**Kick-off: under-rack carrier for the rental fleet**

A firm that rents warehouse vehicles to shippers for peak season wants a low driverless carrier. It drives under a rack, lifts it on a rotating top and takes it across the building. Units go by van to a new site every few weeks, and untrained staff bump them and step on them.

**The job**
- Carry 100 kg, rack included. Its centre of mass is up to 0.9 m above the floor when carried, and up to 100 mm off centre.
- The racks' undersides are 320 mm above the floor, and their legs stand 1,250 mm apart, clear, both ways. Lift a rack at least 30 mm clear within 4 s, and hold it if power fails.
- Turn on the spot under a lifted rack while the rack keeps its heading. Turn a rack by 90 degrees within 3 s.
- Travel at 1 m/s, climb 3%, and keep driving where the floor dips 8 mm under the drive wheels.
- Run eight hours on a charge, moving half the time.

**Fixed surroundings**
- The firm's charging posts give 15 A to 48 V vehicles. They touch the left side with two contacts, one above the other, 40 mm apart, their middle 197.5 mm above the floor.
- Indoors, dry, dusty concrete, people about: ISO 3691-4 applies.

**Hard use**
- The body's top bears a 100 kg person.
- No gap round the lifting top exceeds 8 mm at any height.
- One person swaps the battery in ten minutes. A tyre or wheel motor is changed with the body panels on.
- Mass up to 160 kg, for the vans' tail lifts.

**Business**
- 200 a year, at a build cost of at most €9,000.
- We have our own machining, sheet-metal, welding and paint shops. Regular suppliers do castings, forgings, mouldings, extrusions, gears, heat treatment, plating, rubber and circuit boards.

**Design reasoning**

## What the rack asks of the vehicle

1. **Loads.** I allow 140 kg for the vehicle, so 240 kg laden. Stops are ramped at 1 m/s². A faulty drive at peak torque could brake with 2 × 36 Nm / 0.075 m = 960 N, more than the drive wheels' 730 N at a friction of 1, so about 3 m/s² at most. With the rack taken as fixed to the top, the lift then sees 981 N × 0.1 m + 300 N × 0.72 m, about 310 Nm of tilt.

2. **Outline.** The body must turn between legs 1,250 mm apart. At 648 × 998 mm over the bumper, with rounded corners, it sweeps a radius of 549 mm. Square corners would sweep 595 mm and leave 30 mm to the line between two legs.

3. **Plate of 400 mm.** A rack 100 mm off centre has 100 mm left to the rim, and its mass lies 0.54 m above the raised plate. It rocks from 9.81 × 0.1 / 0.54 = 1.8 m/s², above the 1.3 of a ramped stop down a 3% slope. A 300 mm plate would let it rock at 0.9.

## Grip with and without a rack

4. **Rockers.** Drive wheels fixed to a frame with four casters would hang free in an 8 mm dip. Sprung wheels need a force set for the laden vehicle, which unloads the casters of an empty one. So each drive wheel shares a beam with a front caster. The beam's pin is 190 mm ahead of the axle and 170 mm behind the caster's swivel. The wheels then carry 360/550 × 170/360 = 31% of any weight centred over the axle: 730 N laden. Each rocker swings 3 degrees both ways between rubber buffers.

5. **Wheel drives.** A 3% slope takes 71 N, and rolling about 48 N. A 200 W servo (0.64 Nm, 3,000 rpm) with a 20:1 planetary reducer gives 12 Nm, so two wheels push 320 N. At 150 rpm a 150 mm wheel runs at 1.18 m/s. The reducer's flange output carries the wheel. Motor, reducer and wheel hang on one 15 mm steel mount, located under the rocker by two dowels and held by four M8 screws, and drop out through the base together.

## Seventy millimetres of lift in a low body

6. **One central screw.** A scissor with 300 mm arms starting at 10 degrees needs 1.26 kN / tan 10° = 7.1 kN from its actuator. A vertical screw needs the 1.26 kN itself: rack plus about 28 kg of moving parts. I use a 25 × 5 ball screw that rises while its nut turns in two 7010 angular-contact bearings, inside a steel post that stands on the base.

7. **Lift drive.** A right-angle 5:1 reducer and a 30:60 gear pair turn the nut at 300 rpm: 25 mm/s, 2.8 s for the stroke. The motor could give 6.7 kN; its driver limits it to 2 kN rated and 4 kN peak. The screw runs back under load, so the motor's brake holds it. The load puts under 0.1 Nm on a 0.3 Nm brake.

8. **Tilt goes to four guides.** The screw floats sideways in the carriage, so its nut takes no tilt. Four 25 mm shafts run in pairs of bronze bushes 82 mm apart. 310 Nm / (4 × 0.082 m) is about 950 N on a bush, or 1.9 MPa on 25 × 20 mm.

9. **Turntable on the carriage.** A sealed slewing ring with a 200 mm race carries the plate. A 30:1 reducer and a 20:120 gear pair make 180:1. A 100 kg rack 1.35 m square, evenly loaded, has about 30 kg·m² and needs 32 Nm to reach 60 deg/s in a second; the drive is rated at 60 Nm. No wiring passes to the plate, so it turns endlessly.

10. **Four equal motors.** The lift could use a smaller one. One type for all axes means 800 a year at one price, and one spare for the renter. The cost aim decides this.

## A body for people who step on it

11. **Frame and shells.** The frame is mostly laser-cut S235, welded on a 5 mm base; tabs locate its ribs. The shells are 1.5 mm sheet, folded and rolled. Pressed or moulded covers would need large tools, spread over only 200 vehicles a year.

12. **Lid.** Four 20 × 20 × 2 tubes stiffen the 2.5 mm lid. One tube taking 981 N at the middle of a 576 mm span sees about 195 MPa, against a yield of 235. That is too close for someone stepping on, so the tubes are of S355, which yields at 355.

13. **Skirt.** A rolled skirt rises with the plate and leaves 5.25 mm to the lid's opening.

14. **Sensing.** One safety scanner looks 188 degrees through a slot in the front, 121 mm above the floor. A second would cover the rear but strain the cost aim. So far a pressure-sensitive edge runs round the body instead, and reversing, like the corners in a turn on the spot, is held to 0.1 m/s; the weak spots below say why that isn't enough. A stop button is sunk into each side, so nobody has to walk round the vehicle to reach one.

## Power and leads

15. **Battery.** 48 V, 20 Ah, used down to 10%, gives 864 Wh. Electronics at about 50 W and driving at about 95 W for half the time use 780 Wh in eight hours. The pack slides in on acetal runners behind a rear door.

16. **Charging.** Two silver-plated copper strips match the posts. A contactor keeps them dead until the vehicle docks.

17. **Cables.** 48 V power runs in a left-hand duct and the lift motor's leads in one on the right. Free loops from clips feed the rockers and the rising turn motor. The front shell's 48 V leads share one plug.

**Bought:** servos, reducers, casters, bearings, ball screw, slewing ring, latch, safety edge, battery and electrics.

## Making

- **Frame, rocker beams:** mostly laser-cut, then welded. Pin seats are reamed in line and deck seats milled after welding, so distortion doesn't reach the fits.
- **Drive mounts:** laser-cut and milled, then drilled from the same jig as the rockers.
- **Deck, carriage:** laser-cut plate with milled seats, the carriage's in one set-up.
- **Post, nut hub, rocker pins, guide housings, wheel hubs:** turned. Tyres of polyurethane rubber are cast onto the hubs.
- **Gears:** C45, hobbed, with hardened teeth and ground bores.
- **Shells, door, brackets, panel:** laser-cut and folded; the shells' corners are rolled last.
- **Small runs:** bumper rails bent from aluminium T-section, stop rings and plate facing die-cut, charge block milled from acetal, lenses bent hot.

## Assembly and service

1. Weld, machine and coat the frame; screw in the post.
2. Fit rear casters, buffers and rockers, then each drive unit from below.
3. Screw the lower electrics, reader and scanner to the frame.
4. Fit nut hub and bearings, deck, gears and ball screw.
5. Add the electrics panel, carriage and slewing ring.
6. Lay the harness; slide in the battery.
7. Lower the dressed shells, plug in, fit rails and safety edge.
8. Fit the lid, then the plate with its facing glued on; its screws go in through the facing's holes.

To swap the battery, switch the vehicle off, open the door, pull one plug and undo four screws.

## Check against the brief

- **100 kg payload:** not fully shown. Lift (1.26 of 2 kN) and casters (under 60 of 100 kg each on an even floor) bear it; the frame's stress and the ratings of slewing ring and wheel reducers must be worked out before a loaded run.
- **Rack height, lift:** met. With its facing, the plate goes from 291 to 361 mm, so a rack rises 41 mm clear, in about 3 s with ramps.
- **Hold on power failure:** met by the brake.
- **Turning between legs:** met, 549 mm against 625, for a rack that stands within 76 mm of centre. How well the turntable keeps the rack's heading is to be tested.
- **Quarter turn:** to be tested. The drive turns an evenly loaded rack in 2.5 s, but the rack then needs a friction of about 0.25 on the plate, and more with its mass at the corners. Painted steel may not give that, so the plate has a 3 mm rubber facing, which leaves 29 mm under a waiting rack.
- **1 m/s and 3%:** met, 1.18 m/s, and 320 N against 119.
- **8 mm dip:** met; the rockers reach their stops at about 14 mm.
- **Eight hours:** to be tested. A pack that has lost a tenth of its capacity gives 778 Wh, short of the 780, so a larger one is needed.
- **Charging posts:** height and spacing met, strips 40 mm apart about 197.5 mm. They lie 29 mm behind the safety edge's face, plus on top; the firm must say whether its posts suit that.
- **Person on the lid:** missed beside the opening, which has no tube: 981 N at the rim, 74 mm from the flange, give about 350 MPa even over a 200 mm width, and DC01 yields at 280 at most. A stiffener must go in there. The rest is to be tested, above all between the tubes and at their ends, which stop short of the shells' flanges.
- **8 mm gap:** met, 5.25 mm.
- **Battery in ten minutes:** to be tested.
- **Tyre or motor with panels on:** to be tested. The unit drops out through the base, but the motor's plugs sit on top of it, so its leads need slack to be unplugged once it is lowered; how much has to be worked out.
- **160 kg:** 140 kg specified; to be weighed.
- **Bumps and van trips:** not shown; both need trials.
- **ISO 3691-4:** not met until the two corner scanners, and the deeper edge or lower speed, asked for below are in; then to be tested.
- **€9,000:** not costed; release waits for that. Equal motors and sheet shells serve it; the second scanner asked for below works against it.

**Weak spots and what they call for**
- A ramped stop down a 3% slope needs a friction of 0.43 at the drive wheels. A ramp of 1.5 m/s² would need about 0.6 and, with the slope's 0.3 m/s² on top, leave almost no margin before a rack 100 mm off centre rocks. So every stop is ramped at 1 m/s², and takes 0.5 m from 1 m/s. Grip on dusty concrete must be measured first; if it is less than 0.43, ramp and scanner fields must change.
- If power fails at speed, only the brakes stop the vehicle. Brakes of 1.3 Nm could give 2 × 1.3 × 20 / 0.075 = 690 N, about 3 m/s² laden, and rock an off-centre rack onto its legs. All four motors, to stay alike, have brakes of 0.3 Nm: 2 × 0.3 × 20 / 0.075 = 160 N, or 1.1 m/s² even with an almost weightless rack, and the lift puts under 0.1 Nm on its own. The price is a stop of 1.35 m from 1 m/s, laden and down 3%, so the scanner fields are set to cover that.
- Reversing is held to 0.1 m/s, which stops in 15 mm: 10 in an assumed response time of 0.1 s, and 5 on the ramp. From 0.3 m/s the ramp alone would take 45 mm, more than the edge's 24 mm depth. But only 14 mm of that is hollow, and some goes before the edge switches, so even 0.1 m/s calls for a deeper edge or a lower speed. A turn on the spot swings the rear corners, which only the edge guards, so they too are held to 0.1 m/s: that is 0.1 × 255 / 549 = 0.046 m/s at the wheels, and about 9 s for a quarter turn of the vehicle. Contact force must still be measured.
- Only the edge guards the flanks and the rear, where a carried rack's legs stand 126 mm behind it. A second scanner at the rear would still leave the flanks blind, so two safety scanners with views of 270 degrees must sit at opposite corners instead of the one in front; their places beside the casters have to be worked out. Their fields must also cover a quarter turn, in which the rack's corners sweep round at 0.95 m × 1.05 rad/s = 1 m/s. The model that follows doesn't have them yet, and they hold up its release.

design.py (build123d, millimetres) builds the pieces and their assembly, and ends with product, the parts list, where each made piece names the folder of its shop programs. Its other words: bodies: what moves as one, the first standing still; joins: how the copies of a body hold; joints: a tree, each at 0 in the pose drawn; stops: copies that meet at the end of a range; loops: pins that close a linkage; couples: gears, screws, belts and cables; rolls: how it runs on the floor; cables: drawn only; order: each copy with the way it comes from, and how far; show: about six seconds of the product at work; along: threaded on before the wire is fixed; in_place: wound, tied or threaded where it sits; carries: the load of its use; yearly: how many are made in a year; spec: the ratings, loads, sizes and flows of such a product; drives: what moves each axis; tools: tool points with their payload; unit: two parts of one bought reducer or screw. Part 1 of 4:

FILE: design.py
"""Lifting rotary-top AGV for 100 kg: two drive wheels on rockers, a ball-screw lift and a geared turntable. +y is forward, the battery door is at the rear."""

import math
import re

from build123d import *


UP, DOWN, LEFT, RIGHT, AHEAD, BACK = (0, 0, 1), (0, 0, -1), (-1, 0, 0), (1, 0, 0), (0, 1, 0), (0, -1, 0)
SIDES = (-1, 1)  # left, right
FLIP = Rot(180, 0, 0)
ON_FLOOR = (Align.CENTER, Align.CENTER, Align.MIN)
HANGING = (Align.CENTER, Align.CENTER, Align.MAX)


def circle_of(diameter, count, start=0):
    """Points evenly spaced on a bolt circle."""
    return on_circle(diameter, [start + k * 360 / count for k in range(count)])


def on_circle(diameter, angles):
    return [(diameter / 2 * math.cos(math.radians(a)), diameter / 2 * math.sin(math.radians(a))) for a in angles]


def corners_of(dx, dy):
    """The four corners of a dx by dy hole pattern."""
    return [(sx * dx / 2, sy * dy / 2) for sx in SIDES for sy in SIDES]


def about(centres, points):
    """A hole pattern repeated about each centre."""
    return [(cx + x, cy + y) for cx, cy in centres for x, y in points]


def place(x, y, z, way=UP, side=None):
    """A place whose z axis points along way and whose x axis points along side."""
    return Location(Plane((x, y, z), x_dir=side or (AHEAD if abs(way[0]) > 0.9 else RIGHT), z_dir=way))


def level(points, z):
    """Places on a face that looks up."""
    return [Pos(x, y, z) for x, y in points]


def under(points, z):
    """Places on a face that looks down."""
    return [Pos(x, y, z) * FLIP for x, y in points]


def within(frames, places):
    """The same places in each of several frames."""
    return [frame * spot for frame in frames for spot in places]


# ---- Screw threads: pitch, clearance hole, and the head of an ISO 10642 countersunk screw
PITCH = {2.5: 0.45, 3: 0.5, 4: 0.7, 5: 0.8, 6: 1, 8: 1.25, 12: 1.75}
CLEAR = {2.5: 2.9, 3: 3.4, 4: 4.5, 5: 5.5, 6: 6.6, 8: 9, 12: 13.5}
SINK = {3: 6.72, 5: 11.2, 8: 17.92}
CLINCH_HOLE = {3: 4.2, 4: 5.4, 5: 6.4}
STANDOFF_HOLE, STANDOFF_H = 4.2, 8

# ---- Body
HALF_W = 300
HALF_L = 475
CORNER_R = 100
CORNER_X, CORNER_Y = HALF_W - CORNER_R, HALF_L - CORNER_R
CLEARANCE = 25  # floor to base plate
LID_TOP = 285
LID_T = 2.5
LID_HOLE_D = 404
SHELL_T = 1.5
SHELL_TOP = LID_TOP - LID_T
SHELL_FLANGE = 24
FOLD = 2 * SHELL_T  # outside radius of the shells' folds
SEAM_Y = -125
SEAM_FLANGE = 32
SEAM_SPAN = (46, 274)
SEAM_SCREWS, SEAM_PINS = [[(s * (HALF_W - SEAM_FLANGE + 10), z) for s in SIDES] for z in (250, 100)]  # x, z
SEAM_PIN = (4, 8)  # clinched studs that line up the seam's foot, where no driver reaches
LID_EDGE_X = HALF_W - 12
LID_END_X = 180
LID_END_Y = HALF_L - 14
POST_Y = 150
LID_NUTS = [(s * LID_EDGE_X, y) for s in SIDES for y in (350, -50, -350)] + corners_of(2 * LID_END_X, 2 * LID_END_Y)
LID_POST_SCREWS = corners_of(2 * LID_EDGE_X, 2 * POST_Y)
LID_BEAM = (20, 2, 540)  # square tube under the lid: side, wall, length
LID_BEAM_Y = [s * y for s in SIDES for y in (225, 335)]
POST_X = 277  # lid posts
POST_T = 3
POST_TOP_W = 36
POST_FOOT_W = 28
POST_WEB = 12
POST_FOOT = 26
POST_FOOT_HOLES, POST_HEAD_HOLES = [(s * 6.5, POST_WEB + 17) for s in SIDES], [(s * (LID_EDGE_X - POST_X), 0) for s in SIDES]


def wall(way, along, z):
    """A place on the outside of the shell: x to the right and y up for one who faces that wall; along is the product's x or y."""
    x, y = (way[0] * HALF_W, along) if way[0] else (along, way[1] * HALF_L)
    return place(x, y, z, way, (-way[1], way[0], 0))


# ---- Bumper: a safety edge pressed over two T-rails
BUMPER_Z = 35
BUMPER_H = 14
BUMPER_OUT = 24
RAIL_NECK = 1.5
RAIL_NECK_H = 7.5
RAIL_T = 4
RAIL_H = 10
RAIL_GAP = 1
RAIL_SECTION = [(0, -RAIL_NECK_H / 2), (RAIL_NECK, -RAIL_NECK_H / 2), (RAIL_NECK, -RAIL_H / 2), (RAIL_T, -RAIL_H / 2), (RAIL_T, RAIL_H / 2),
    (RAIL_NECK, RAIL_H / 2), (RAIL_NECK, RAIL_NECK_H / 2), (0, RAIL_NECK_H / 2)]
RAIL_HOLES = [wall(way, y, BUMPER_Z) for way in (LEFT, RIGHT) for y in (30, 150, 340)] + [wall(AHEAD, s * 140, BUMPER_Z) for s in SIDES]
HALVES = [Rot(0, 0, 0), Rot(0, 0, 180)]
SHELL_SCREWS = within(HALVES, RAIL_HOLES)
SHELL_SLOT = (3, 4)  # travel and width: it takes up the rolled corners' error
EDGE_JOINT_Y = 220  # the safety edge's ends meet on the right side

# ---- Corner lights; a corner's frame has its origin at the centre of the curve, which lies in its first quadrant
CORNERS = [Pos(sx * CORNER_X, sy * CORNER_Y) * Rot(0, 0, turn) for sx, sy, turn in ((1, 1, 0), (-1, 1, 90), (-1, -1, 180), (1, -1, 270))]
LIGHT_Z = 237
LENS_T = 2
LENS_TAB = 30
LENS_SPAN = (232, 280.5)
LENS_TAB_TOP = 279
LENS_R = CORNER_R - SHELL_T
LENS_STUD_OFFSET, LENS_STUD_Z = 20, (250.5, 266.5)
LENS_STUDS = [spot for z in LENS_STUD_Z for spot in (place(CORNER_R, -LENS_STUD_OFFSET, z, RIGHT), place(-LENS_STUD_OFFSET, CORNER_R, z, AHEAD))]  # x points to the corner
LENS_SLOT, LAMP_SLOT = (9, 4.5), (7, CLEAR[3])  # travel and width: lens and bracket go over their studs on the diagonal
LAMP_SPAN = (240, 277)
LAMP_KNEE = 4
LAMP_BOARD = (90, 30)
BOARD_T = 1.6
LAMP_R = LENS_R - LENS_T
LAMP_WEB = Rot(0, 0, 45) * place((LAMP_R - LAMP_KNEE) / math.sqrt(2) - SHELL_T, 0, sum(LAMP_SPAN) / 2, RIGHT)  # on the back of the bracket's web
LAMP_HOLES = [(s * 39, 0) for s in SIDES]

# ---- Range sensors
SONAR_Z = 265.5
SONAR_NOSE = (33, 20)
SONAR_OUT = 4
SONAR_PITCH = 40
SONAR_CASE = 16
SONAR_EAR = 3
SONARS = [wall(BACK, -130, SONAR_Z), wall(BACK, 130, SONAR_Z), wall(LEFT, -265, SONAR_Z), wall(RIGHT, -265, SONAR_Z)]
SONAR_HOLES = [(s * SONAR_PITCH / 2, 0) for s in SIDES]

# ---- Door and latch
DOORWAY_W = 200
DOORWAY_SPAN = (42, 255.5)
DOOR_GAP = 1.5
DOOR_FLANGE = 16
DOOR_W = DOORWAY_W - 2 * DOOR_GAP
DOOR_H = DOORWAY_SPAN[1] - DOORWAY_SPAN[0] - 2 * DOOR_GAP
DOOR_Z = sum(DOORWAY_SPAN) / 2
DOOR = wall(BACK, 0, DOOR_Z)
HINGE_X = -88  # concealed hinge
HINGE_IN = 7
HINGE_HOLE = 3.7
PIVOT_THREAD = 13.5
DOOR_SWING = 95
HINGE = (HINGE_X, -HALF_L + HINGE_IN)
LUG_T = 5
LUG_W = 9
LUG_REACH = 23
LUG_THROAT = 15
LUG_BACK = 24
LUG_LEAN = 10
LUG_BAR = (11, 27)
HINGE_WASHER, HINGE_PLAY = (8, 5.2, 1.5), 0.8  # the door hangs on the upper washer
PIVOT_SETBACK = 0.2  # a pivot's thread ends so far inside its washer
LUG_Z = (DOOR_Z - DOOR_H / 2 + SHELL_T + HINGE_WASHER[2] + HINGE_PLAY, DOOR_Z + DOOR_H / 2 - SHELL_T - HINGE_WASHER[2] - LUG_T)
STAY_EYE, STAY_PIN = Vector(110, 3), Vector(68, 17)  # from the hinge: the stay's screws on the door and on the hinge bar
STAY_T = 2
STAY_W = 14
STAY_SLOT = 5.8
STAY_SHOULDER = (5.5, 2.5)
STAY_SHUT, STAY_OPEN = [STAY_PIN - STAY_EYE.rotate(Axis.Z, -swing) for swing in (0, DOOR_SWING)]
LATCH_X = 77
LATCH_PLATE = (27, 88)
LATCH_OUT = 3
LATCH_LEVER = (18, 58)
LATCH_BODY = (21, 64, 16)
BARREL_V = 4.5
LATCH = DOOR * Pos(LATCH_X, 0)
LATCH_HOLES = [(0, s * 24) for s in SIDES]
CAM_IN = 21
CAM_T = 4
CAM_W = 16
CAM_REACH = 41
CAM_SQUARE = 6
CLAMP_W = 18
CLAMP_HOLE = 10
JAMB_SPAN = (94, 114)
JAMB_T = 2
JAMB_H = 70
JAMB_RAMP = (30, 2.5)

# ---- Buttons, isolator and charging strips in the left side; panel holes to IEC 60947-5-1
RECESS_Y = 253
RECESS_Z = 198.5
RECESS_SIZE = (172, 78)
RECESS_DEPTH = 30
BUTTON_HOLE = 22.3
BUTTON_DEPTH = 38
RECESS = wall(LEFT, RECESS_Y, RECESS_Z)
BUTTON_KEY = (3.2, 12.95)  # width and reach of the keyway that stops a switch from turning
BUTTON_U = (-47, 0, 42)  # stop, reset, start
BUTTONS = [RECESS * Pos(u, 0, -RECESS_DEPTH) for u in BUTTON_U]
RIGHT_RECESS_SIZE = (100, 78)
RIGHT_RECESS = wall(RIGHT, 285, RECESS_Z)  # for the second stop button, clear of the safety edge's lead
STOPS = [BUTTONS[0], RIGHT_RECESS * Pos(0, 0, -RECESS_DEPTH)]
ISOLATOR_Y = 298
ISOLATOR_Z = 76
KNOB_D = 45
KNOB_H = 17
ISOLATOR = wall(LEFT, ISOLATOR_Y, ISOLATOR_Z)
SHELL_CLIPS = [wall(LEFT, y, z) * Pos(0, 0, -SHELL_T) * FLIP * Rot(0, 0, 90) for y, z in ((240, 136), (105, 252))]  # for the 48 V leads
RELEASE = wall(RIGHT, -300, 190)  # key switch that lifts the wheels' brakes
CHARGE_Z = 197.5
CHARGE_WINDOW = (170, 74)
CHARGE_STUDS = corners_of(216, 56)
CHARGE = wall(LEFT, 0, CHARGE_Z)
BLOCK = (140, 67, 15)
BLOCK_IN = 5
BLOCK_GROOVE = (5, 4)
BLOCK_CBORE = (15, 8)
BLOCK_HOLES = [(s * 50, 0) for s in SIDES]
STRIP = (120, 16, 5)
STRIP_R = 3
STRIP_V = (20, -20)
STRIP_HOLES = [(s * 37.5, 0) for s in SIDES]
TERMINAL_HOLES = about([(0, v) for v in STRIP_V], STRIP_HOLES)
SLEEVE = (8, 5.3, BLOCK[2] - STRIP[2])
SLEEVE_HOLE = 8.2
TERMINAL_T = 1
CRIMP_REACH = 11
CRIMP_L = 13
HAT_T = 2
HAT_L = 234
HAT_H = 73
HAT_WINDOW = (96, 20)

# ---- Scanner bay in the front
SLOT_SPAN = (104, 148)  # the scan plane lies at 121, under a pallet's deck
BAY_Y = 409  # the slot runs round both corners to this back wall, for a view of 188 degrees
BAY_HALF = 291.5
SCANNER_Y = 430
SCANNER_Z = 50
SCANNER_HOLE = 76
SCANNER_GAP = 68
ANTENNAS, ANTENNA_HOLE = [(s * 54, 418) for s in SIDES], 6.5

# ---- Load plate
PLATE_D = 400
PLATE_T = 8
PLATE_TOP = 288
PLATE_Z = PLATE_TOP - PLATE_T
FACING_T = 3  # rubber on top of the plate
FACING_HOLE = 20  # over each plate screw
PLATE_BOLTS = circle_of(220, 6)
FLAG_BOLTS = on_circle(95, (45, 90, 135, 225, 270, 315))

# ---- Welded frame
BASE_T = 5
FLOOR = CLEARANCE + BASE_T
POST_HEIGHT = SHELL_TOP - SHELL_T - FLOOR
RIM_T = 6
RIM_H = 12
RIM_GAP = 0.5
RIM_INSET = SHELL_T + 0.25  # room for both coats
RIB_X = 199.5  # the side ribs' inner faces
RIB_T = 6
RIB_SPAN = (-278, 280)
RIB_ARCH = (45, 127)  # radius and top
RIB_WINDOWS, RIB_WINDOW = [(-125, 97), (108, 97)], 66
RIB_TABS = (-200, 220)
CROSS_Y = (-62, 62, 155)  # two carry the lift's post, the third braces the rockers' pins
CROSS_H = 55
CROSS_NOTCH = (70, 28)
CROSS_TABS = (-115, 115)
TAB_L, TAB_PLAY = 30, 0.2
DECK_Z = 170
SEAT_W = 30
SEAT_T = 10
SEAT_SPAN = (-190, RIB_SPAN[1])
SEAT_X = RIB_X + RIB_T - SEAT_W / 2
DECK_SCREW_Y, PANEL_SCREW_Y = (-125, 0, 125), (215, 268)
EYE_Y = (-172, 172)
DECK_SCREWS = [(s * SEAT_X, y) for s in SIDES for y in DECK_SCREW_Y]
PANEL_SCREWS = [(s * SEAT_X, y) for s in SIDES for y in PANEL_SCREW_Y]
EYES = [(s * SEAT_X, y) for s in SIDES for y in EYE_Y]

# ---- Running gear
TRACK = 510
WHEEL_D = 150
WHEEL_W = 40
HUB_D = 130
HUB_DISH = 114
HUB_WEB = 10
AXLE_Z = WHEEL_D / 2
WHEEL_X = (TRACK - WHEEL_W) / 2  # inner face
WHEEL_BOLTS = circle_of(31.5, 8)
ROCKER_X = 224.5
ROCKER_T = 15
ROCKER_SWING = 3  # 10 mm at the wheel; the base's nose would meet the floor at 5 degrees
PIVOT_Y = 190
BOSS_D = 36
BUSH_D = 24
BUSH_L = 16
BUSH_FLANGE = (28, 2)
PIN_D = 20
PIN_HEAD = (44, 5)
CHEEK_X = 2 * ROCKER_X - RIB_X - RIB_T  # the inner face
ROCKER_PLAY = 0.8  # end play of the bushes' flanges between the welded rib and cheek
BOSS_L = CHEEK_X - RIB_X - RIB_T - 2 * BUSH_FLANGE[1] - ROCKER_PLAY
CHEEK_W = 70
CHEEK_R = 26
PIN_L = CHEEK_X + RIB_T - RIB_X + 2
BEAM_TOOLING, TOOLING_D = [(-121, 25), (138, 34), (245, 26)], 9  # clamping holes for milling
PIN_SCREWS = [(s * 16, 0) for s in SIDES]
BUFFER_D = 20
BUFFER_H = 15
BUFFER_Y = -121
BUFFERS = [(s * ROCKER_X, BUFFER_Y) for s in SIDES]  # one on the base and one under the deck, with the rocker's tail between them
TAIL_W = 32
MOUNT_R = 50  # motor, reducer and wheel hang on this mount, and drop through the base with it
MOUNT_HALF = 97
MOUNT_EAR = 18
MOUNT_RECESS = (88, 3)
MOUNT_BOLT_X, MOUNT_DOWEL_X = [s * x for s in SIDES for x in (62, 88)], [s * 75 for s in SIDES]
MOUNT_THREAD = 14.5
MOUNT_TOOLING = [(s * 42, 39) for s in SIDES]  # clamping holes for milling
DOWEL_CLEAR, DOWEL_OUT = 6.2, 7
ARCH_H = 27  # the rocker's height above the mount
DRIVE_X = ROCKER_X - ROCKER_T / 2 + MOUNT_RECESS[1]
DRIVE_WELL = [(53.5, 40, 5), (211, 40, 5), (211, MOUNT_HALF + 4, 5), (283, MOUNT_HALF + 4, 5)]  # the front half of its outline
CASTER_X = 212
CASTER_Y = 360
CASTER_H = 100
CASTER_D = 75
CASTER_TRAIL = 25
CASTER_PLATE_T = 4
CASTER_WELL = 146
CASTER_BOLTS = corners_of(60, 60)
CASTERS = [Pos(sx * CASTER_X, sy * CASTER_Y, CASTER_H) for sy in (1, -1) for sx in SIDES]  # front left, front right, rear left, rear right
PAD_W = 84
PAD_T = 8
BRIDGE_W = 82
BRIDGE_T = 6
BRIDGE_R = 8
BRIDGE_HALF = CASTER_Y + RIB_SPAN[0]
BRIDGE_TOP = CASTER_H + BRIDGE_T
BRIDGE_HOLES = [(0, s * 48) for s in SIDES]  # for the unit that stands on it
CHROME = 0.01  # on the rocker's pin
FIT, LEAD_IN = 0.03, 0.5  # taken off a shaft or spigot in an H7 bore; the chamfer of a milled seat

# ---- Motors and reducers, to the 60 mm servo frame
SERVO_W = 60
SERVO_L = 105
SERVO_FLANGE = 8
SERVO_PILOT = 50
SERVO_BOLTS = circle_of(70, 4, 45)
SERVO_SOCKETS = (40, 0, -70), (40, 0, -94)  # power with brake, encoder
SHAFT_D = 14  # with a DIN 6885 key
KEY_W = 5
KEYWAY_R = 9.3
DRIVE_PILOT = 64
DRIVE_FLANGE = (86, 4)
DRIVE_BOLTS = circle_of(79, 8, 22.5)
DRIVE_L = 60
DRIVE_NOSE = (40, 19.5)
REDUCER_PILOT = 40
REDUCER_BOLTS = circle_of(52, 4, 45)
REDUCER_COLLAR = 5
REDUCER_SHAFT = 35
TURN_REDUCER_L = 85
ANGLE_DROP = 78
ANGLE_REACH = 65
TURN_DRUM = 49
LIFT_DRUM = 72
ANGLE_INPUT = 55
WHEEL_RATIO = 20
LIFT_RATIO = 5
TURN_RATIO = 30
DRIVES = [place(s * DRIVE_X, 0, AXLE_Z, (s, 0, 0), UP) for s in SIDES]
WHEELS = [place(s * WHEEL_X, 0, AXLE_Z, (s, 0, 0), UP) for s in SIDES]
HUB_RECESS = DRIVE_X + DRIVE_NOSE[1] - WHEEL_X

# ---- Lift
STROKE = 70
SCREW_D = 25
LEAD = 5
SCREW_SPIGOT = 18
SCREW_SEAT, SCREW_PLAY = 18.5, 0.1  # the screw floats in the carriage, so that its nut takes no side load or moment
SCREW_KEY = (6, 11.8)
DECK_T = 8
DECK_HALF = (205, 150)
DECK_RECESS = 2
DECK_NOTCH = (120, 50)
DECK_WINDOW = (64, 100)
DECK_SPOT = (66, 0.5)  # milled faces for the guides' flanges
DECK_TOP = DECK_Z + DECK_T
BEARING_BORE = 50  # 7010
BEARING_D = 80
BEARING_W = 16
BEARING_Z = DECK_Z + DECK_RECESS - 2 * BEARING_W
POST_D = 104
POST_WAIST = 84
POST_BORE = 73
POST_H = DECK_Z + DECK_RECESS - FLOOR
POST_BOLTS = circle_of(92, 6)
POST_THREAD = 13
NUT_D = 40  # DIN 69051 flange nut
NUT_L = 51
NUT_FLANGE = (62, 10)
NUT_BOLTS = on_circle(51, (-45, 0, 45, 135, 180, 225))
NUT_HUB_D = 64
NUT_HUB_H = 52
NUT_HUB_THREAD = 12
LOCK_NUT_H = 14
LOCK_PITCH = 1.5
MODULE = 2
BACKLASH = 0.15  # of a mesh: half comes off each gear's teeth
GEAR_W = 16
LIFT_TEETH = 60
LIFT_PINION_TEETH = 30
RING_TEETH = 120
TURN_PINION_TEETH = 20
GEAR_Z = BEARING_Z + NUT_HUB_H
LIFT_Y = MODULE * (LIFT_TEETH + LIFT_PINION_TEETH) / 2
PINION_HUB_D = 28
LIFT_PINION_HUB = 16
LIFT_PINION_H = 34
TURN_PINION_HUB = 10
TURN_PINION_H = 30.5
END_WASHER = (22, 4)
STOP_DISC = (44, 6)
STOP_RING = (42, 27, 6)
CARRIAGE_Z = 236
CARRIAGE_T = 10
CARRIAGE_D = 390
CARRIAGE_WINDOW = (108, 183, 32)
CARRIAGE_TOP = CARRIAGE_Z + CARRIAGE_T
GUIDES = corners_of(220, 220)
GUIDE_D = 25
GUIDE_POCKET = 4
GUIDE_FLATS = (22, 10)
GUIDE_HATCH = 48  # in the base, for the stop disc and its screw
LINEAR_D = 32  # dry bronze bushes, one at each end of the housing
LINEAR_L = 20
LINEAR_PLAY = 0.07
LINEAR_SEAT = LINEAR_L + 1
HOUSING_D = 42
HOUSING_FLANGE = (64, 8)
HOUSING_BORE = 27
HOUSING_L = 104
HOUSING_Z = DECK_TOP - DECK_SPOT[1]
HOUSING_BOLTS = circle_of(53, 4, 45)
HOUSING_TOP = CARRIAGE_Z - STOP_RING[2] - HOUSING_Z  # from the flange's face, like the next
HOUSING_BOTTOM = HOUSING_TOP - HOUSING_L
GUIDE_Z = HOUSING_Z + HOUSING_BOTTOM - STROKE
GUIDE_L, GUIDE_THREADS = CARRIAGE_Z + GUIDE_POCKET - GUIDE_Z, ((12, 22), (8, 17))  # upper and lower end: thread, depth
LIFT_DRIVE = Pos(0, LIFT_Y, DECK_Z)
PROBE_D = 12  # M12 x 1 proximity switches
PROBE_L = 45
PROBE_PLUG = (9, 7)
PROBE_NUT = 4
PROBE_GAP = 1.5
LIMIT_Z = [GUIDE_Z - STOP_DISC[1] / 2 + rise for rise in (0, STROKE)]
LIMIT_X = GUIDES[1][0] - STOP_DISC[0] / 2 - PROBE_GAP
LIMIT_Y = GUIDES[1][1]
LIMIT_REACH = 18
BRACKET_T = 3
LIMIT_BRACKET, LIMIT_FOOT_HOLES = (LIMIT_X - LIMIT_REACH, LIMIT_Y), [(-17, s * 16) for s in SIDES]

# ---- Turntable
TURN_Y = -MODULE * (RING_TEETH + TURN_PINION_TEETH) / 2
TURN_DRIVE = Pos(0, TURN_Y, CARRIAGE_Z)
RING_BORE = 152
RING_RACE = 200
RING_H = PLATE_Z - CARRIAGE_TOP
RING_STEP = 6
RING_CBORE = 12
RING_BOLTS = circle_of(174, 8, 22.5)
RING_DOWELS = circle_of(174, 2, 90)
DOWEL_D = 6
DOWEL_L = 16
DOWEL_SEAT = 5.97
FLAG_T = 6
FLAG_D = 107
FLAG_BORE = 80
FLAG_FINGER = (70, 12)
ZERO_X = -63
SKIRT_SPAN = (206, PLATE_Z - 2)
SKIRT_ANGLES = (45, 135, 225, 315)
SKIRT_GAP = 0.05  # degrees to each side of the seam
SKIRT_THREAD = 9
SKIRT_PLAY = 0.25
SKIRT_R = CARRIAGE_D / 2 + SKIRT_PLAY
SKIRT_SCREWS = [Rot(0, 0, a) * place(CARRIAGE_D / 2, 0, CARRIAGE_T / 2, RIGHT) for a in SKIRT_ANGLES]  # on the carriage's rim
SERVOS = [drive * Pos(0, 0, -DRIVE_L) for drive in DRIVES] + [LIFT_DRIVE * place(0, ANGLE_REACH, -ANGLE_DROP, BACK, UP),
    TURN_DRIVE * Pos(0, 0, -TURN_REDUCER_L)]  # left, right, lift, turn

# ---- Battery
BATTERY = (150, 240, 180)
BATTERY_REAR = -440
TRAY_T = 2
TRAY_H = 70
TRAY_PLAY = 1
RUNNER = (20, 224, 12)
RUNNER_X = 55
RUNNER_RAMP = (16, 4)  # it starts 2 below the door's sill
RUNNER_CBORE = (10, 7)
BATTERY_Y, BATTERY_Z = BATTERY_REAR + BATTERY[1] / 2, FLOOR + TRAY_T + RUNNER[2]
RUNNER_HOLES = [(0, s * 85) for s in SIDES]
TRAY_HOLES = about([(s * RUNNER_X, 0) for s in SIDES], RUNNER_HOLES)
RETAINER = (120, 24, 55)
RETAINER_FOOT_HOLES = [(s * 48, -15) for s in SIDES]
RETAINER_SCREWS = [(s * 25, 38) for s in SIDES]
BATTERY_TAPS = [place(x, -BATTERY[1] / 2, FLOOR + z - BATTERY_Z, BACK) for x, z in RETAINER_SCREWS]
PACK_SOCKET, HAND_SOCKET = [place(x, -BATTERY[1] / 2, BATTERY[2] - 38, BACK) for x in (0, -54)]  # they face the door; the second takes a hand charger
POLES = [(-15, 10), (15, 8)]  # x and diameter of plus and minus: unlike, so that the plug goes on one way only
POLE_L = 13
POLE_COLLAR = 2
POLE_BARB = 0.35
PLUG = (52, 20, 16)
PLUG_REACH = 26

# ---- Electrics on the base; each unit has ears, EAR_T thick, for M4 screws
EAR_T = 3
DRIVER = (50, 64, 32)
DRIVER_EARS = [(0, s * 38) for s in SIDES]
DRIVERS = [(168, -232), (108, -232), (108, -322), (108, -413)]  # left, right, lift, turn; beside the battery, open from above
DRIVER_SOCKETS = {"motor": (-16, 22), "encoder": (0, 22), "speed": (16, 22), "CAN in": (-16, 2), "safety in": (16, 2), "CAN out": (-16, -22),
    "supply": (0, -22), "safety out": (16, -22)}
CHOPPER_AT = (262, -238)  # in a case like the drivers'
CONTACTOR_D = 44
CONTACTOR_H = 52
CONTACTOR_EARS = [(0, s * 28) for s in SIDES]
CONTACTORS = [(-108, -320), (-162, -232)]  # main, charge
CONTACTOR_STUDS = {"in": (-11, 4), "out": (11, 4), "in tap": (-11, -7), "out tap": (11, -7), "coil": (0, 13)}  # each pole has two screws
DIODE = (36, 24, 16)
DIODE_EARS = [(s * 24, 0) for s in SIDES]
DIODE_AT = (-145, -174)
DIODE_STUDS = [(s * 10, 0) for s in SIDES]
FUSE = (30, 56, 26)
FUSE_EARS = [(0, s * 34) for s in SIDES]
FUSE_AT = (-112, -232)
FUSE_STUDS = [(0, -18), (-7, 18), (7, 18)]
PRECHARGE = (40, 84, 26)
BUS = (50, 84, 26)
PRECHARGE_AT, BUS_AT = [(s * CASTER_X, -CASTER_Y) for s in SIDES]  # on the casters' bridges
PRECHARGE_STUDS = [(10, 28), (10, 0), (-10, 28)]  # in, out, coil
BUS_STUDS = [(x, y) for y in (-33, -11, 11, 33) for x in (-13, 13)]
HUB_BOX = (40, 62, 20)
HUB_BOX_EARS = [(0, s * 37) for s in SIDES]
HUB_BOX_AT = (-108, -410)
HUB_BOX_SOCKETS = [(x, y) for y in (-20, 0, 20) for x in (-13, 0, 13)]
CROSS_DUCT = (20, 120, 25)  # between the battery and the turn motor
CROSS_DUCT_AT = Pos(0, -186, FLOOR) * Rot(0, 0, 90)
CROSS_DUCT_HOLES = [(0, s * 40) for s in SIDES]
CROSS_DUCT_SCREWS = [tuple(spot.position)[:2] for spot in within([CROSS_DUCT_AT], level(CROSS_DUCT_HOLES, 0))]
SPEAKER_D = 56
SPEAKER_H = 30
SPEAKER_EARS = corners_of(50, 50)
SPEAKER_AT = (-250, -236)
GRILLE, GRILLE_D = [(0, 0)] + circle_of(36, 8), 8
READER = (50, 50, 45)
READER_Y = 325
READER_Z = 100
READER_WINDOW = 50
READER_SCREWS = [(s * 15, 0) for s in SIDES]
READER_TAPS = within([place(0, READER[1] / 2, 0, AHEAD)], level(READER_SCREWS, 0))
READER_BRACKET, READER_FOOT_HOLES = (0, READER_Y + READER[1] / 2), [(s * 15, 22) for s in SIDES]
SCANNER = (80, 80, 50)
SCANNER_TAPS = [place(sx * SCANNER[0] / 2, sy * 24, SCANNER[2] / 2, (sx, 0, 0), UP) for sx in SIDES for sy in SIDES]
STAND_PLAY = 0.2
STAND_H = 58
STAND_L = 68
STAND_SLOT = 4  # the rear screws' travel: 2.4 degrees of pitch each way
STAND_HOLES, SCANNER_SOCKETS = corners_of(44, 44), [(s * 15, 14) for s in SIDES]
EDGE_LEAD, EDGE_LEAD_HOLE = wall(RIGHT, EDGE_JOINT_Y, 56), 10

# ---- Clips, where leads pass from one body to another; two under the deck and one on the right rib each hold a motor's and its encoder's
CLIP_R = 4
CLIP_W = 9
CLIP_FOOT = 2
CLIP_SCREW = Pos(10, 0)
TURN_CLIP = place(RIB_X, -230, 106, LEFT, UP)  # level with the turn motor's sockets at half stroke
RIB_CLIP_HOLE = Pos(-RIB_X - RIB_T / 2, 0) * TURN_CLIP * CLIP_SCREW
MOTOR_CLIPS = [place(s * 150, -100, DECK_Z, DOWN, (s, 0, 0)) for s in SIDES] + [TURN_CLIP]
ZERO_CLIP = place(-98, 0, CARRIAGE_Z, DOWN, AHEAD)
CLIP_SCREWS = within(MOTOR_CLIPS + [ZERO_CLIP], [CLIP_SCREW])

# ---- Electrics on the panel
PANEL_T = 2
PANEL_SPAN = (202, 402)
PANEL_LIP = 18
PANEL_TOP = DECK_Z + PANEL_T
GROMMETS, GROMMET_D = [(8, 362)], 40
DUCT = (30, 280, 25)
DUCT_X = 161
DUCT_HOLES = [(0, s * 80) for s in SIDES]
DUCT_SCREWS = about([(s * DUCT_X, 0) for s in SIDES], DUCT_HOLES)
DIN_L = 210  # EN 60715, 35 x 7.5
DIN_H = 7.5
DIN_AT = (-73, 281)
DIN_HOLES = [(s * 90, 0) for s in SIDES]
CONVERTER = (70, 76, 56)
SAFETY = (72, 76, 56)
TERMINALS = (56, 44, 36)
CONVERTER_X = -140
SAFETY_X = -8
TERMINALS_X = -75
CONVERTER_SOCKETS = [(5, -28), (20, -28), (20, 28)]  # plus, minus, 24 V
SAFETY_SOCKETS = {"reset": (-30, -28), "contactor": (-18, -28), "precharge": (-6, -28), "left speed": (6, -28), "right speed": (18, -28), "drivers": (30, -28),
    "supply": (-30, 28), "stop": (-15, 28), "right stop": (30, -12), "scanner": (0, 28), "computer": (15, 28), "edge": (30, 28)}
COUPLER = (52, 30, 24)  # socket for the front shell's four 48 V leads
COUPLER_AT = (-140, 222)
COUPLER_EARS = [(s * 31, 0) for s in SIDES]
COUPLER_POLES = [(-18, 8), (-6, 6), (6, 6), (18, 6)]  # x and diameter: charging plus, to the isolator, from it, minus
SHELL_PLUG = (50, 20, 18)
TERMINAL_SOCKETS = [(x, y) for y in (-12, 12) for x in (-21, -7, 7, 21)]
BOARD = (140, 70)
BOARD_AT = (-110, 357)
BOARD_HOLES = corners_of(130, 60)
BOARD_Z = DECK_Z + STANDOFF_H
BOARD_SOCKETS = {"supply": (50, -27), "computer": (63, -8), "drivers": (63, 12), "hub": (26, 27), "right lamp": (-2, 27), "left lamp": (-18, 27),
    "start": (-34, 27), "charge coil": (-50, 27), "lower limit": (-63, 10), "upper limit": (-63, -10)}
LAMP_SOCKET = (0, -10)
COMPUTER = (120, 100, 45)
COMPUTER_EARS = corners_of(134, 70)
COMPUTER_AT = (128, 340)
COMPUTER_SOCKETS = [(x, -40) for x in range(-48, 49, 16)]
RADIO = (80, 44, 22)
RADIO_EARS = [(s * 46, 0) for s in SIDES]
RADIO_AT = (110, 255)
RADIO_SOCKETS = [(x, 0) for x in (-30, -10, 10, 30)]
IMU = (30, 30, 14)
IMU_EARS = [(s * 21, 0) for s in SIDES]
IMU_AT = (0, 221)
SOCKET_H = 5

ON_BASE = (about(DRIVERS + [CHOPPER_AT], DRIVER_EARS) + about(CONTACTORS, CONTACTOR_EARS) + about([DIODE_AT], DIODE_EARS) + about([FUSE_AT], FUSE_EARS)
    + about([HUB_BOX_AT], HUB_BOX_EARS) + about([SPEAKER_AT], SPEAKER_EARS))
BASE_TAPS = {
    4: ON_BASE + CROSS_DUCT_SCREWS
        + about([READER_BRACKET], READER_FOOT_HOLES) + about([(0, SCANNER_Y)], STAND_HOLES) + about([LIMIT_BRACKET], LIMIT_FOOT_HOLES),
    5: [(sx * POST_X + x, sy * (POST_Y + y)) for sx in SIDES for sy in SIDES for x, y in POST_FOOT_HOLES] + about([(0, BATTERY_REAR)], RETAINER_FOOT_HOLES)
        + about([(0, BATTERY_Y)], TRAY_HOLES),
    6: BUFFERS,
}
PANEL_NUTS = (about([COMPUTER_AT], COMPUTER_EARS) + about([RADIO_AT], RADIO_EARS) + about([IMU_AT], IMU_EARS) + about([COUPLER_AT], COUPLER_EARS)
    + about([DIN_AT], DIN_HOLES))

# ---- Half sections of the turned pieces as (radius, height), outside and bore, each listed upward
BOSS_OUTSIDE = [(BOSS_D / 2 - 0.5, 0), (BOSS_D / 2, 0.5), (BOSS_D / 2, BOSS_L - 0.5), (BOSS_D / 2 - 0.5, BOSS_L)]
PIN_R = (PIN_D - FIT) / 2 - CHROME
PIN_OUTSIDE = [(PIN_R - 1, -PIN_L), (PIN_R, -PIN_L + 1), (PIN_R, -2), (PIN_R - 0.5, -2), (PIN_R - 0.5, 0), (PIN_HEAD[0] / 2, 0),
    (PIN_HEAD[0] / 2, PIN_HEAD[1] - 0.5), (PIN_HEAD[0] / 2 - 0.5, PIN_HEAD[1])]
HUB_OUTSIDE = [(HUB_D / 2 - 0.5, 0), (HUB_D / 2, 0.5), (HUB_D / 2, WHEEL_W - 0.5), (HUB_D / 2 - 0.5, WHEEL_W)]
HUB_INSIDE = [(DRIVE_NOSE[0] / 2 + 0.5, 0), (DRIVE_NOSE[0] / 2, 0.5), (DRIVE_NOSE[0] / 2, HUB_RECESS), (10, HUB_RECESS), (10, HUB_RECESS + HUB_WEB),
    (HUB_DISH / 2 - 4, HUB_RECESS + HUB_WEB), (HUB_DISH / 2, HUB_RECESS + HUB_WEB + 4), (HUB_DISH / 2, WHEEL_W - 1), (HUB_DISH / 2 + 1, WHEEL_W)]
POST_R = (POST_D - FIT) / 2
POST_OUTSIDE = [(POST_R - 0.5, 0), (POST_R, 0.5), (POST_R, 18), (POST_WAIST / 2, 38), (POST_WAIST / 2, 88), (POST_R, 108), (POST_R, POST_H - 0.5),
    (POST_R - 0.5, POST_H)]
POST_INSIDE = [(POST_BORE / 2 + 0.5, 0), (POST_BORE / 2, 0.5), (POST_BORE / 2, BEARING_Z - FLOOR), (BEARING_D / 2, BEARING_Z - FLOOR),
    (BEARING_D / 2, POST_H - 0.5), (BEARING_D / 2 + 0.5, POST_H)]
JOURNAL_R = (BEARING_BORE + 0.02) / 2
THREAD_END = -LOCK_NUT_H - 2
RELIEF = (47.5, -2.5, 1.5)  # the thread relief's diameter and ends
NUT_HUB_OUTSIDE = [(BEARING_BORE / 2 - 1.2, THREAD_END), (BEARING_BORE / 2, THREAD_END + 1.2), (BEARING_BORE / 2, RELIEF[1]), (RELIEF[0] / 2, RELIEF[1]),
    (RELIEF[0] / 2, RELIEF[2]), (JOURNAL_R, RELIEF[2]), (JOURNAL_R, 2 * BEARING_W), (30, 2 * BEARING_W), (NUT_HUB_D / 2, 2 * BEARING_W + 2),
    (NUT_HUB_D / 2, NUT_HUB_H - 0.5), (NUT_HUB_D / 2 - 0.5, NUT_HUB_H)]
HOUSING_R = (HOUSING_D - FIT) / 2
HOUSING_OUTSIDE = [(HOUSING_R - 1, HOUSING_BOTTOM), (HOUSING_R, HOUSING_BOTTOM + 1), (HOUSING_R, 0), (HOUSING_FLANGE[0] / 2, 0),
    (HOUSING_FLANGE[0] / 2, HOUSING_FLANGE[1]), (HOUSING_R, HOUSING_FLANGE[1]), (HOUSING_R, HOUSING_TOP - 0.5), (HOUSING_R - 0.5, HOUSING_TOP)]
HOUSING_INSIDE = [(LINEAR_D / 2 + 0.5, HOUSING_BOTTOM), (LINEAR_D / 2, HOUSING_BOTTOM + 0.5), (LINEAR_D / 2, HOUSING_BOTTOM + LINEAR_SEAT),
    (HOUSING_BORE / 2, HOUSING_BOTTOM + LINEAR_SEAT), (HOUSING_BORE / 2, HOUSING_TOP - LINEAR_SEAT), (LINEAR_D / 2, HOUSING_TOP - LINEAR_SEAT),
    (LINEAR_D / 2, HOUSING_TOP - 0.5), (LINEAR_D / 2 + 0.5, HOUSING_TOP)]
GUIDE_OUTSIDE = [(GUIDE_D / 2 - 0.8, 0), (GUIDE_D / 2, 0.8), (GUIDE_D / 2, GUIDE_L - 0.8), (GUIDE_D / 2 - 0.8, GUIDE_L)]


def plain_bore(diameter, z0, z1):
    """A through bore with a lead-in at each end."""
    return [(diameter / 2 + 0.5, z0), (diameter / 2, z0 + 0.5), (diameter / 2, z1 - 0.5), (diameter / 2 + 0.5, z1)]


def tip_radius(teeth):
    return MODULE * (teeth + 2) / 2


def pinion_outside(teeth, hub, height):
    return [(PINION_HUB_D / 2 - 0.5, 0), (PINION_HUB_D / 2, 0.5), (PINION_HUB_D / 2, hub), (tip_radius(teeth), hub), (tip_radius(teeth), height)]


# ======== Sketches and features that several pieces share
def profile(points):
    """The half section of a round piece, from (radius, height) points."""
    return Face(Wire.make_polygon([(r, 0, z) for r, z in points]))


def outline(points):
    """A face in the XY plane; a point's third number rounds that corner."""
    face = Face(Wire.make_polygon([p[:2] for p in points]))
    for x, y, radius in (p for p in points if len(p) > 2):
        face = face.fillet_2d(radius, [face.vertices().sort_by_distance((x, y, 0))[0]])
    return face if face.normal_at().Z > 0 else -face


def folded(points, thickness, radius=None):
    """The section of a folded sheet: points follow one of its faces, and the metal lies to their left. radius is the folds' inside radius."""
    radius = radius or thickness
    line = [Vector(p) for p in points]
    ways = [(b - a).normalized() for a, b in zip(line, line[1:])]
    near, far = [], []
    for k, point in enumerate(line):
        before, after = ways[max(k - 1, 0)], ways[min(k, len(ways) - 1)]
        across = point + Vector(-before.Y - after.Y, before.X + after.X) * (thickness / (1 + before.dot(after)))
        turn = before.cross(after).Z
        radii = ((), ()) if abs(turn) < 1e-6 else ((radius + thickness,), (radius,))[:: 1 if turn > 0 else -1]
        near.append((point.X, point.Y, *radii[0]))
        far.append((across.X, across.Y, *radii[1]))
    return outline(near + far[::-1])


def holes(places, diameter, depth):
    """Holes that go depth into the face at each place."""
    with Locations(*places):
        Cylinder(diameter / 2, depth, align=HANGING, mode=Mode.SUBTRACT)


def countersunk(places, thread, depth):
    holes(places, CLEAR[thread], depth)
    with Locations(*places):
        Cone(CLEAR[thread] / 2, SINK[thread] / 2, (SINK[thread] - CLEAR[thread]) / 2, align=HANGING, mode=Mode.SUBTRACT)


def seats(places, diameter, depth):
    """Bores with a lead-in."""
    holes(places, diameter, depth)
    with Locations(*places):
        Cone(diameter / 2, diameter / 2 + LEAD_IN, LEAD_IN, align=HANGING, mode=Mode.SUBTRACT)


def blind_threads(places, thread, depth):
    """Tapped holes, drilled three pitches deeper than their thread."""
    holes(places, thread, depth)
    holes(places, round(thread - PITCH[thread], 1), depth + 3 * PITCH[thread])


def slots(places, travel, width, depth):
    """Slots that run from each place along its x axis."""
    with Locations(*places):
        Box(travel, width, depth, align=(Align.MIN, Align.CENTER, Align.MAX), mode=Mode.SUBTRACT)
    holes(places + within(places, [Pos(travel, 0)]), width, depth)


def switch_holes(places):
    """Panel holes with the keyway of IEC 60947-5-1."""
    holes(places, BUTTON_HOLE, SHELL_T)
    with Locations(*places):
        Box(*BUTTON_KEY, SHELL_T, align=(Align.CENTER, Align.MIN, Align.MAX), mode=Mode.SUBTRACT)


def inward(places, depth):
    return [spot * Pos(0, 0, -depth) for spot in places]


def at_end(places, end):
    """Those of the places that belong to the front (1) or the rear (-1) shell."""
    return [spot for spot in places if (spot.position.Y - SEAM_Y) * end > 0]


def u_section(inset, thickness, y0):
    """In plan, a band that runs from y0 round the front of the body, inset from the shell's outside."""
    x, y = HALF_W - inset, HALF_L - inset
    return folded([(x, y0), (x, y), (-x, y), (-x, y0)], thickness, CORNER_R - inset - thickness)


# ======== Shells, lid and what they carry
def shell_blank(end):
    """A U of sheet with rolled corners, top flanges and seam flanges, for the front (1) or the rear (-1)."""
    seam, top_fold = end * SEAM_Y, SHELL_TOP - FOLD
    with BuildPart() as shell:
        extrude(Pos(0, 0, CLEARANCE) * u_section(0, SHELL_T, seam + FOLD), top_fold - CLEARANCE)
        with Locations(*[corner * Pos(0, 0, LIGHT_Z) for corner in CORNERS[:2]]):
            Box(2 * CORNER_R, 2 * CORNER_R, SHELL_TOP, align=Align.MIN, mode=Mode.SUBTRACT)
        flange = folded([(-SHELL_FLANGE, 0), (0, 0), (0, -2 * FOLD)][::-1], SHELL_T)
        extrude(place(CORNER_X, HALF_L, SHELL_TOP, RIGHT) * flange, 2 * CORNER_X, LEFT)
        for s in SIDES:
            extrude(place(s * HALF_W, CORNER_Y, SHELL_TOP, (0, -s, 0), (s, 0, 0)) * flange, CORNER_Y - seam - FOLD, BACK)
            lip = [(s * (HALF_W - SEAM_FLANGE), seam), (s * HALF_W, seam), (s * HALF_W, seam + 2 * FOLD)]
            extrude(Pos(0, 0, SEAM_SPAN[0]) * folded(lip[::s], SHELL_T), SEAM_SPAN[1] - SEAM_SPAN[0])
    with BuildPart() as turned:
        add(shell.part, rotation=(0, 0, 0 if end > 0 else 180))
        holes(at_end(level(LID_NUTS, SHELL_TOP), end), CLINCH_HOLE[3], SHELL_T)
        holes(at_end(level(LID_POST_SCREWS, SHELL_TOP), end), CLEAR[3], SHELL_T)
        holes(at_end(within(CORNERS, LENS_STUDS), end), 3, SHELL_T)
        slots(within(at_end(SHELL_SCREWS, end), [Pos(-SHELL_SLOT[0] / 2, 0)]), *SHELL_SLOT, SHELL_T)
        holes([place(x, SEAM_Y, z, (0, -end, 0)) for x, z in SEAM_SCREWS], CLEAR[4] if end > 0 else CLINCH_HOLE[4], SHELL_T)
        holes([place(x, SEAM_Y, z, (0, -end, 0)) for x, z in SEAM_PINS], SEAM_PIN[0] if end > 0 else CLEAR[4], SHELL_T)
    return turned.part


def make_front_shell():
    with BuildPart() as shell:
        add(shell_blank(1))
        with BuildSketch(Plane(RIGHT_RECESS)):
            SlotOverall(*RIGHT_RECESS_SIZE)
        with BuildSketch(Plane(RECESS)):
            SlotOverall(*RECESS_SIZE)
        with BuildSketch(Plane(CHARGE)):
            RectangleRounded(*CHARGE_WINDOW, 5)
        extrude(amount=-SHELL_T, mode=Mode.SUBTRACT)
        x, y = on_circle(4 * CORNER_R, [math.degrees(math.asin((BAY_Y - CORNER_Y) / LENS_R))])[0]
        half = [(CORNER_X, CORNER_Y), (CORNER_X + x, CORNER_Y + y), (CORNER_X + x, HALF_L + CORNER_R)]
        slot = outline(half + [(-x, y) for x, y in half[::-1]])  # for the scanner
        extrude(Pos(0, 0, SLOT_SPAN[0]) * slot, SLOT_SPAN[1] - SLOT_SPAN[0], mode=Mode.SUBTRACT)
        holes(within([CHARGE], level(CHARGE_STUDS, 0)), 4, SHELL_T)
        switch_holes([ISOLATOR])
        holes([EDGE_LEAD], EDGE_LEAD_HOLE, SHELL_T)
    return shell.part


def make_rear_shell():
    with BuildPart() as shell:
        add(shell_blank(-1))
        with BuildSketch(Plane(DOOR)):
            Rectangle(DOORWAY_W, DOORWAY_SPAN[1] - DOORWAY_SPAN[0])
        with BuildSketch(*[Plane(spot) for spot in SONARS]):
            SlotOverall(SONAR_NOSE[0] + 0.6, SONAR_NOSE[1] + 0.6)
        extrude(amount=-SHELL_T, mode=Mode.SUBTRACT)
        holes(within(SONARS, level(SONAR_HOLES, 0)), 2.5, SHELL_T)
        switch_holes([RELEASE])
    return shell.part


def make_lid():
    with BuildPart() as lid:
        with BuildSketch():
            RectangleRounded(2 * HALF_W, 2 * HALF_L, CORNER_R)
            Circle(LID_HOLE_D / 2, mode=Mode.SUBTRACT)
        extrude(amount=LID_T)
        countersunk(level(LID_NUTS + LID_POST_SCREWS, LID_T), 3, LID_T)
    return lid.part


def make_lid_beam():
    """Square tube along x, stitch-welded under the lid, so that one may step on it."""
    side, thickness, length = LID_BEAM
    with BuildPart() as beam:
        with BuildSketch(Plane.YZ):
            RectangleRounded(side, side, 1.5 * thickness)
            RectangleRounded(side - 2 * thickness, side - 2 * thickness, 0.5 * thickness, mode=Mode.SUBTRACT)
        extrude(amount=length / 2, both=True)
    return beam.part


def make_lid_post():
    """A Z of sheet: its foot stands on the base, its head takes a lid screw. The origin lies under the middle of the head."""
    height = POST_HEIGHT
    with BuildPart() as post:
        section = folded([(-POST_WEB, height - POST_T), (POST_WEB - POST_T, height - POST_T), (POST_WEB - POST_T, 0), (POST_WEB + POST_FOOT, 0)], POST_T)
        extrude(Plane.YZ * section, POST_TOP_W / 2, both=True)
        edge = [(POST_FOOT_W / 2, 0), (POST_FOOT_W / 2, 30), (POST_TOP_W / 2, height - 30), (POST_TOP_W / 2, height)]
        extrude(Plane.XZ * outline(edge + [(-x, z) for x, z in edge[::-1]]), 2 * POST_FOOT, both=True, mode=Mode.INTERSECT)
        holes(level(POST_HEAD_HOLES, height), 3, POST_T)
        holes(level(POST_FOOT_HOLES, POST_T), CLEAR[5], POST_T)
    return post.part


def make_bumper_rail():
    """Half of the T-rail, bent round one end of the body."""
    with BuildPart() as rail:
        for inset, thickness, height in ((-RAIL_NECK, RAIL_NECK, RAIL_NECK_H), (-RAIL_T, RAIL_T - RAIL_NECK, RAIL_H)):
            extrude(Pos(0, 0, BUMPER_Z) * u_section(inset, thickness, RAIL_GAP), height / 2, both=True)
        countersunk(inward(RAIL_HOLES, -RAIL_T), 3, RAIL_T)
    return rail.part

def make_safety_edge():
    """Hollow EPDM with a switch strip inside, in one length whose ends meet on the right side."""
    with BuildSketch() as section:
        add(outline([(0, -BUMPER_H / 2), (BUMPER_OUT - BUMPER_H / 2, -BUMPER_H / 2), (BUMPER_OUT - BUMPER_H / 2, BUMPER_H / 2), (0, BUMPER_H / 2)]))
        with Locations((BUMPER_OUT - BUMPER_H / 2, 0)):
            Circle(BUMPER_H / 2)
        add(outline(RAIL_SECTION), mode=Mode.SUBTRACT)
        with Locations((BUMPER_OUT - 9.5, 0)):  # switching chamber
            SlotOverall(14, BUMPER_H - 5, mode=Mode.SUBTRACT)
    with BuildPart() as edge:
        for corner, run in zip(CORNERS, (CORNER_Y, CORNER_X, CORNER_Y, CORNER_X)):
            start = corner * Pos(CORNER_R, 0, BUMPER_Z) * Plane.XZ.location * section.face()
            revolve(start, Axis(corner.position, UP), 90)
            extrude(start, 2 * run)
        with Locations((HALF_W, EDGE_JOINT_Y, BUMPER_Z)):  # butt joint
            Box(4 * BUMPER_OUT, 1, 2 * BUMPER_H, mode=Mode.SUBTRACT)
    return edge.part


def make_lens():
    with BuildPart() as lens:
        section = folded([(LENS_R, -LENS_TAB), (LENS_R, LENS_R), (-LENS_TAB, LENS_R)], LENS_T, LAMP_R)
        extrude(Pos(0, 0, LENS_SPAN[0]) * section, LENS_SPAN[1] - LENS_SPAN[0])
        with Locations((LENS_R, -LENS_TAB, LENS_TAB_TOP), (-LENS_TAB, LENS_R, LENS_TAB_TOP)):  # the tabs pass under the shell's flanges
            Box(2 * LENS_TAB + 2, 2 * LENS_TAB + 2, LENS_TAB, align=ON_FLOOR, mode=Mode.SUBTRACT)
        slots(inward(LENS_STUDS, SHELL_T), *LENS_SLOT, LENS_T)
    return lens.part


def make_lamp_bracket():
    """Clamps the lens to the shell and holds the LED board across the corner."""
    with BuildPart() as bracket:
        section = folded([(LAMP_R, -LENS_TAB), (LAMP_R, -LAMP_KNEE), (-LAMP_KNEE, LAMP_R), (-LENS_TAB, LAMP_R)], SHELL_T)
        extrude(Pos(0, 0, LAMP_SPAN[0]) * section, LAMP_SPAN[1] - LAMP_SPAN[0])
        slots(inward(LENS_STUDS, SHELL_T + LENS_T), *LAMP_SLOT, SHELL_T)
        holes(within([LAMP_WEB], level(LAMP_HOLES, SHELL_T)), STANDOFF_HOLE, SHELL_T)
    return bracket.part


def bare_board(size, mounting_holes):
    with BuildPart() as board:
        with BuildSketch():
            Rectangle(*size)
        extrude(amount=BOARD_T)
        holes(level(mounting_holes, BOARD_T), 3.2, BOARD_T)
    return board.part


def make_lamp_board():
    return bare_board(LAMP_BOARD, LAMP_HOLES)


def make_door():
    """A panel with its top and bottom edges folded in; z = 0 is its outside."""
    with BuildPart() as door:
        section = folded([(DOOR_H / 2, -DOOR_FLANGE), (DOOR_H / 2, 0), (-DOOR_H / 2, 0), (-DOOR_H / 2, -DOOR_FLANGE)], SHELL_T)
        extrude(Plane.YZ * section, DOOR_W / 2, both=True)
        with Locations((LATCH_X, 0)):
            Box(LATCH_BODY[0] + 0.4, LATCH_BODY[1] + 0.4, SHELL_T, align=HANGING, mode=Mode.SUBTRACT)
        holes(door_pivots(), HINGE_HOLE, SHELL_T)
    return door.part


def door_pivots():
    return [place(HINGE_X, s * DOOR_H / 2, -HINGE_IN, (0, s, 0)) for s in SIDES]


def gooseneck(reach, beyond):
    """An arm from the shell round the door's edge to the pivot, which is the origin; beyond lists what lies on the doorway's side."""
    foot, (left, right) = SHELL_T - HINGE_IN, on_circle(LUG_W, (180 - LUG_LEAN, -LUG_LEAN))

    def leaning(point, y):
        return point[0] + (y - point[1]) * math.tan(math.radians(LUG_LEAN)), y

    nose = [(*leaning(right, beyond[0][1]), 2), *beyond] if beyond else [(*leaning(right, reach), 6)]
    with BuildPart() as arm:
        with BuildSketch():
            add(outline([right, *nose, (-LUG_BACK, reach, 8), (-LUG_BACK, foot), (LUG_W - LUG_BACK, foot), (LUG_W - LUG_BACK, LUG_THROAT, 2),
                (*leaning(left, LUG_THROAT), 2), left]))
            Circle(LUG_W / 2)
        extrude(amount=LUG_T)
        holes([Pos(0, 0, LUG_T)], 5, LUG_T)
    return arm.part


def make_hinge_lug():
    return gooseneck(LUG_REACH, [])


def make_hinge_bar():
    """The upper hinge: it spans the doorway, and takes the stay's pull."""
    foot, leg = SHELL_T - HINGE_IN, LUG_BACK - 2 * HINGE_X
    with BuildPart() as bar:
        add(gooseneck(LUG_BAR[1], [(leg - LUG_W, LUG_BAR[0], 2), (leg - LUG_W, foot), (leg, foot), (leg, LUG_BAR[1], 8)]))
        holes([Pos(STAY_PIN.X, STAY_PIN.Y, LUG_T)], 4, LUG_T)
    return bar.part


def make_stay_lug():
    """Welded to the door; the origin is the stay's screw."""
    foot = SHELL_T - HINGE_IN - STAY_EYE.Y
    with BuildPart() as lug:
        extrude(outline([(-16, foot), (16, foot), (7, 6, 4), (-7, 6, 4)]), LUG_T)
        holes([Pos(0, 0, LUG_T)], 4, LUG_T)
    return lug.part


def make_door_stay():
    """It swings on the door at the origin; the end of its slot stops the door."""
    start, end = STAY_SHUT.length - 3, STAY_OPEN.length - (STAY_SLOT - STAY_SHOULDER[0]) / 2
    with BuildPart() as stay:
        with BuildSketch():
            SlotCenterPoint(((end + 2) / 2, 0), (0, 0), STAY_W)
        extrude(amount=STAY_T)
        holes([Pos(0, 0, STAY_T)], STAY_SLOT, STAY_T)
        slots([Pos(start, 0, STAY_T)], end - start, STAY_SLOT, STAY_T)
    return stay.part


def make_door_jamb():
    """An angle behind the doorway's edge: the door shuts on one leg, the latch's cam rides up a ramp and behind the other."""
    with BuildPart() as jamb:
        section = folded([(JAMB_SPAN[0], SHELL_T), (JAMB_SPAN[1], SHELL_T), (JAMB_SPAN[1], CAM_IN)], JAMB_T)
        extrude(section, JAMB_H / 2, both=True)
        ramp = [(CAM_IN - JAMB_RAMP[1], -JAMB_H / 2), (CAM_IN, -JAMB_H / 2), (CAM_IN, JAMB_RAMP[0] - JAMB_H / 2)]
        extrude(Plane.YZ * outline(ramp), JAMB_SPAN[1], mode=Mode.SUBTRACT)
    return jamb.part


def make_latch_clamp():
    """A stirrup over the latch's body whose legs bear on the door; in the latch's frame."""
    half, back = LATCH_BODY[1] / 2 + 2 + SHELL_T, -LATCH_BODY[2] - SHELL_T
    with BuildPart() as clamp:
        extrude(Plane.YZ * folded([(-half, -SHELL_T), (-half, back), (half, back), (half, -SHELL_T)], SHELL_T), CLAMP_W / 2, both=True)
        holes(under(LATCH_HOLES, back), CLEAR[3], SHELL_T)
        holes(under([(0, BARREL_V)], back), CLAMP_HOLE, SHELL_T)
    return clamp.part


def make_latch_cam():
    with BuildPart() as cam:
        with BuildSketch():
            with Locations(((CAM_REACH - CAM_W / 2) / 2, 0)):
                RectangleRounded(CAM_REACH + CAM_W / 2, CAM_W, 3)
            Rectangle(CAM_SQUARE + 0.2, CAM_SQUARE + 0.2, mode=Mode.SUBTRACT)
        extrude(amount=CAM_T)
    return cam.part
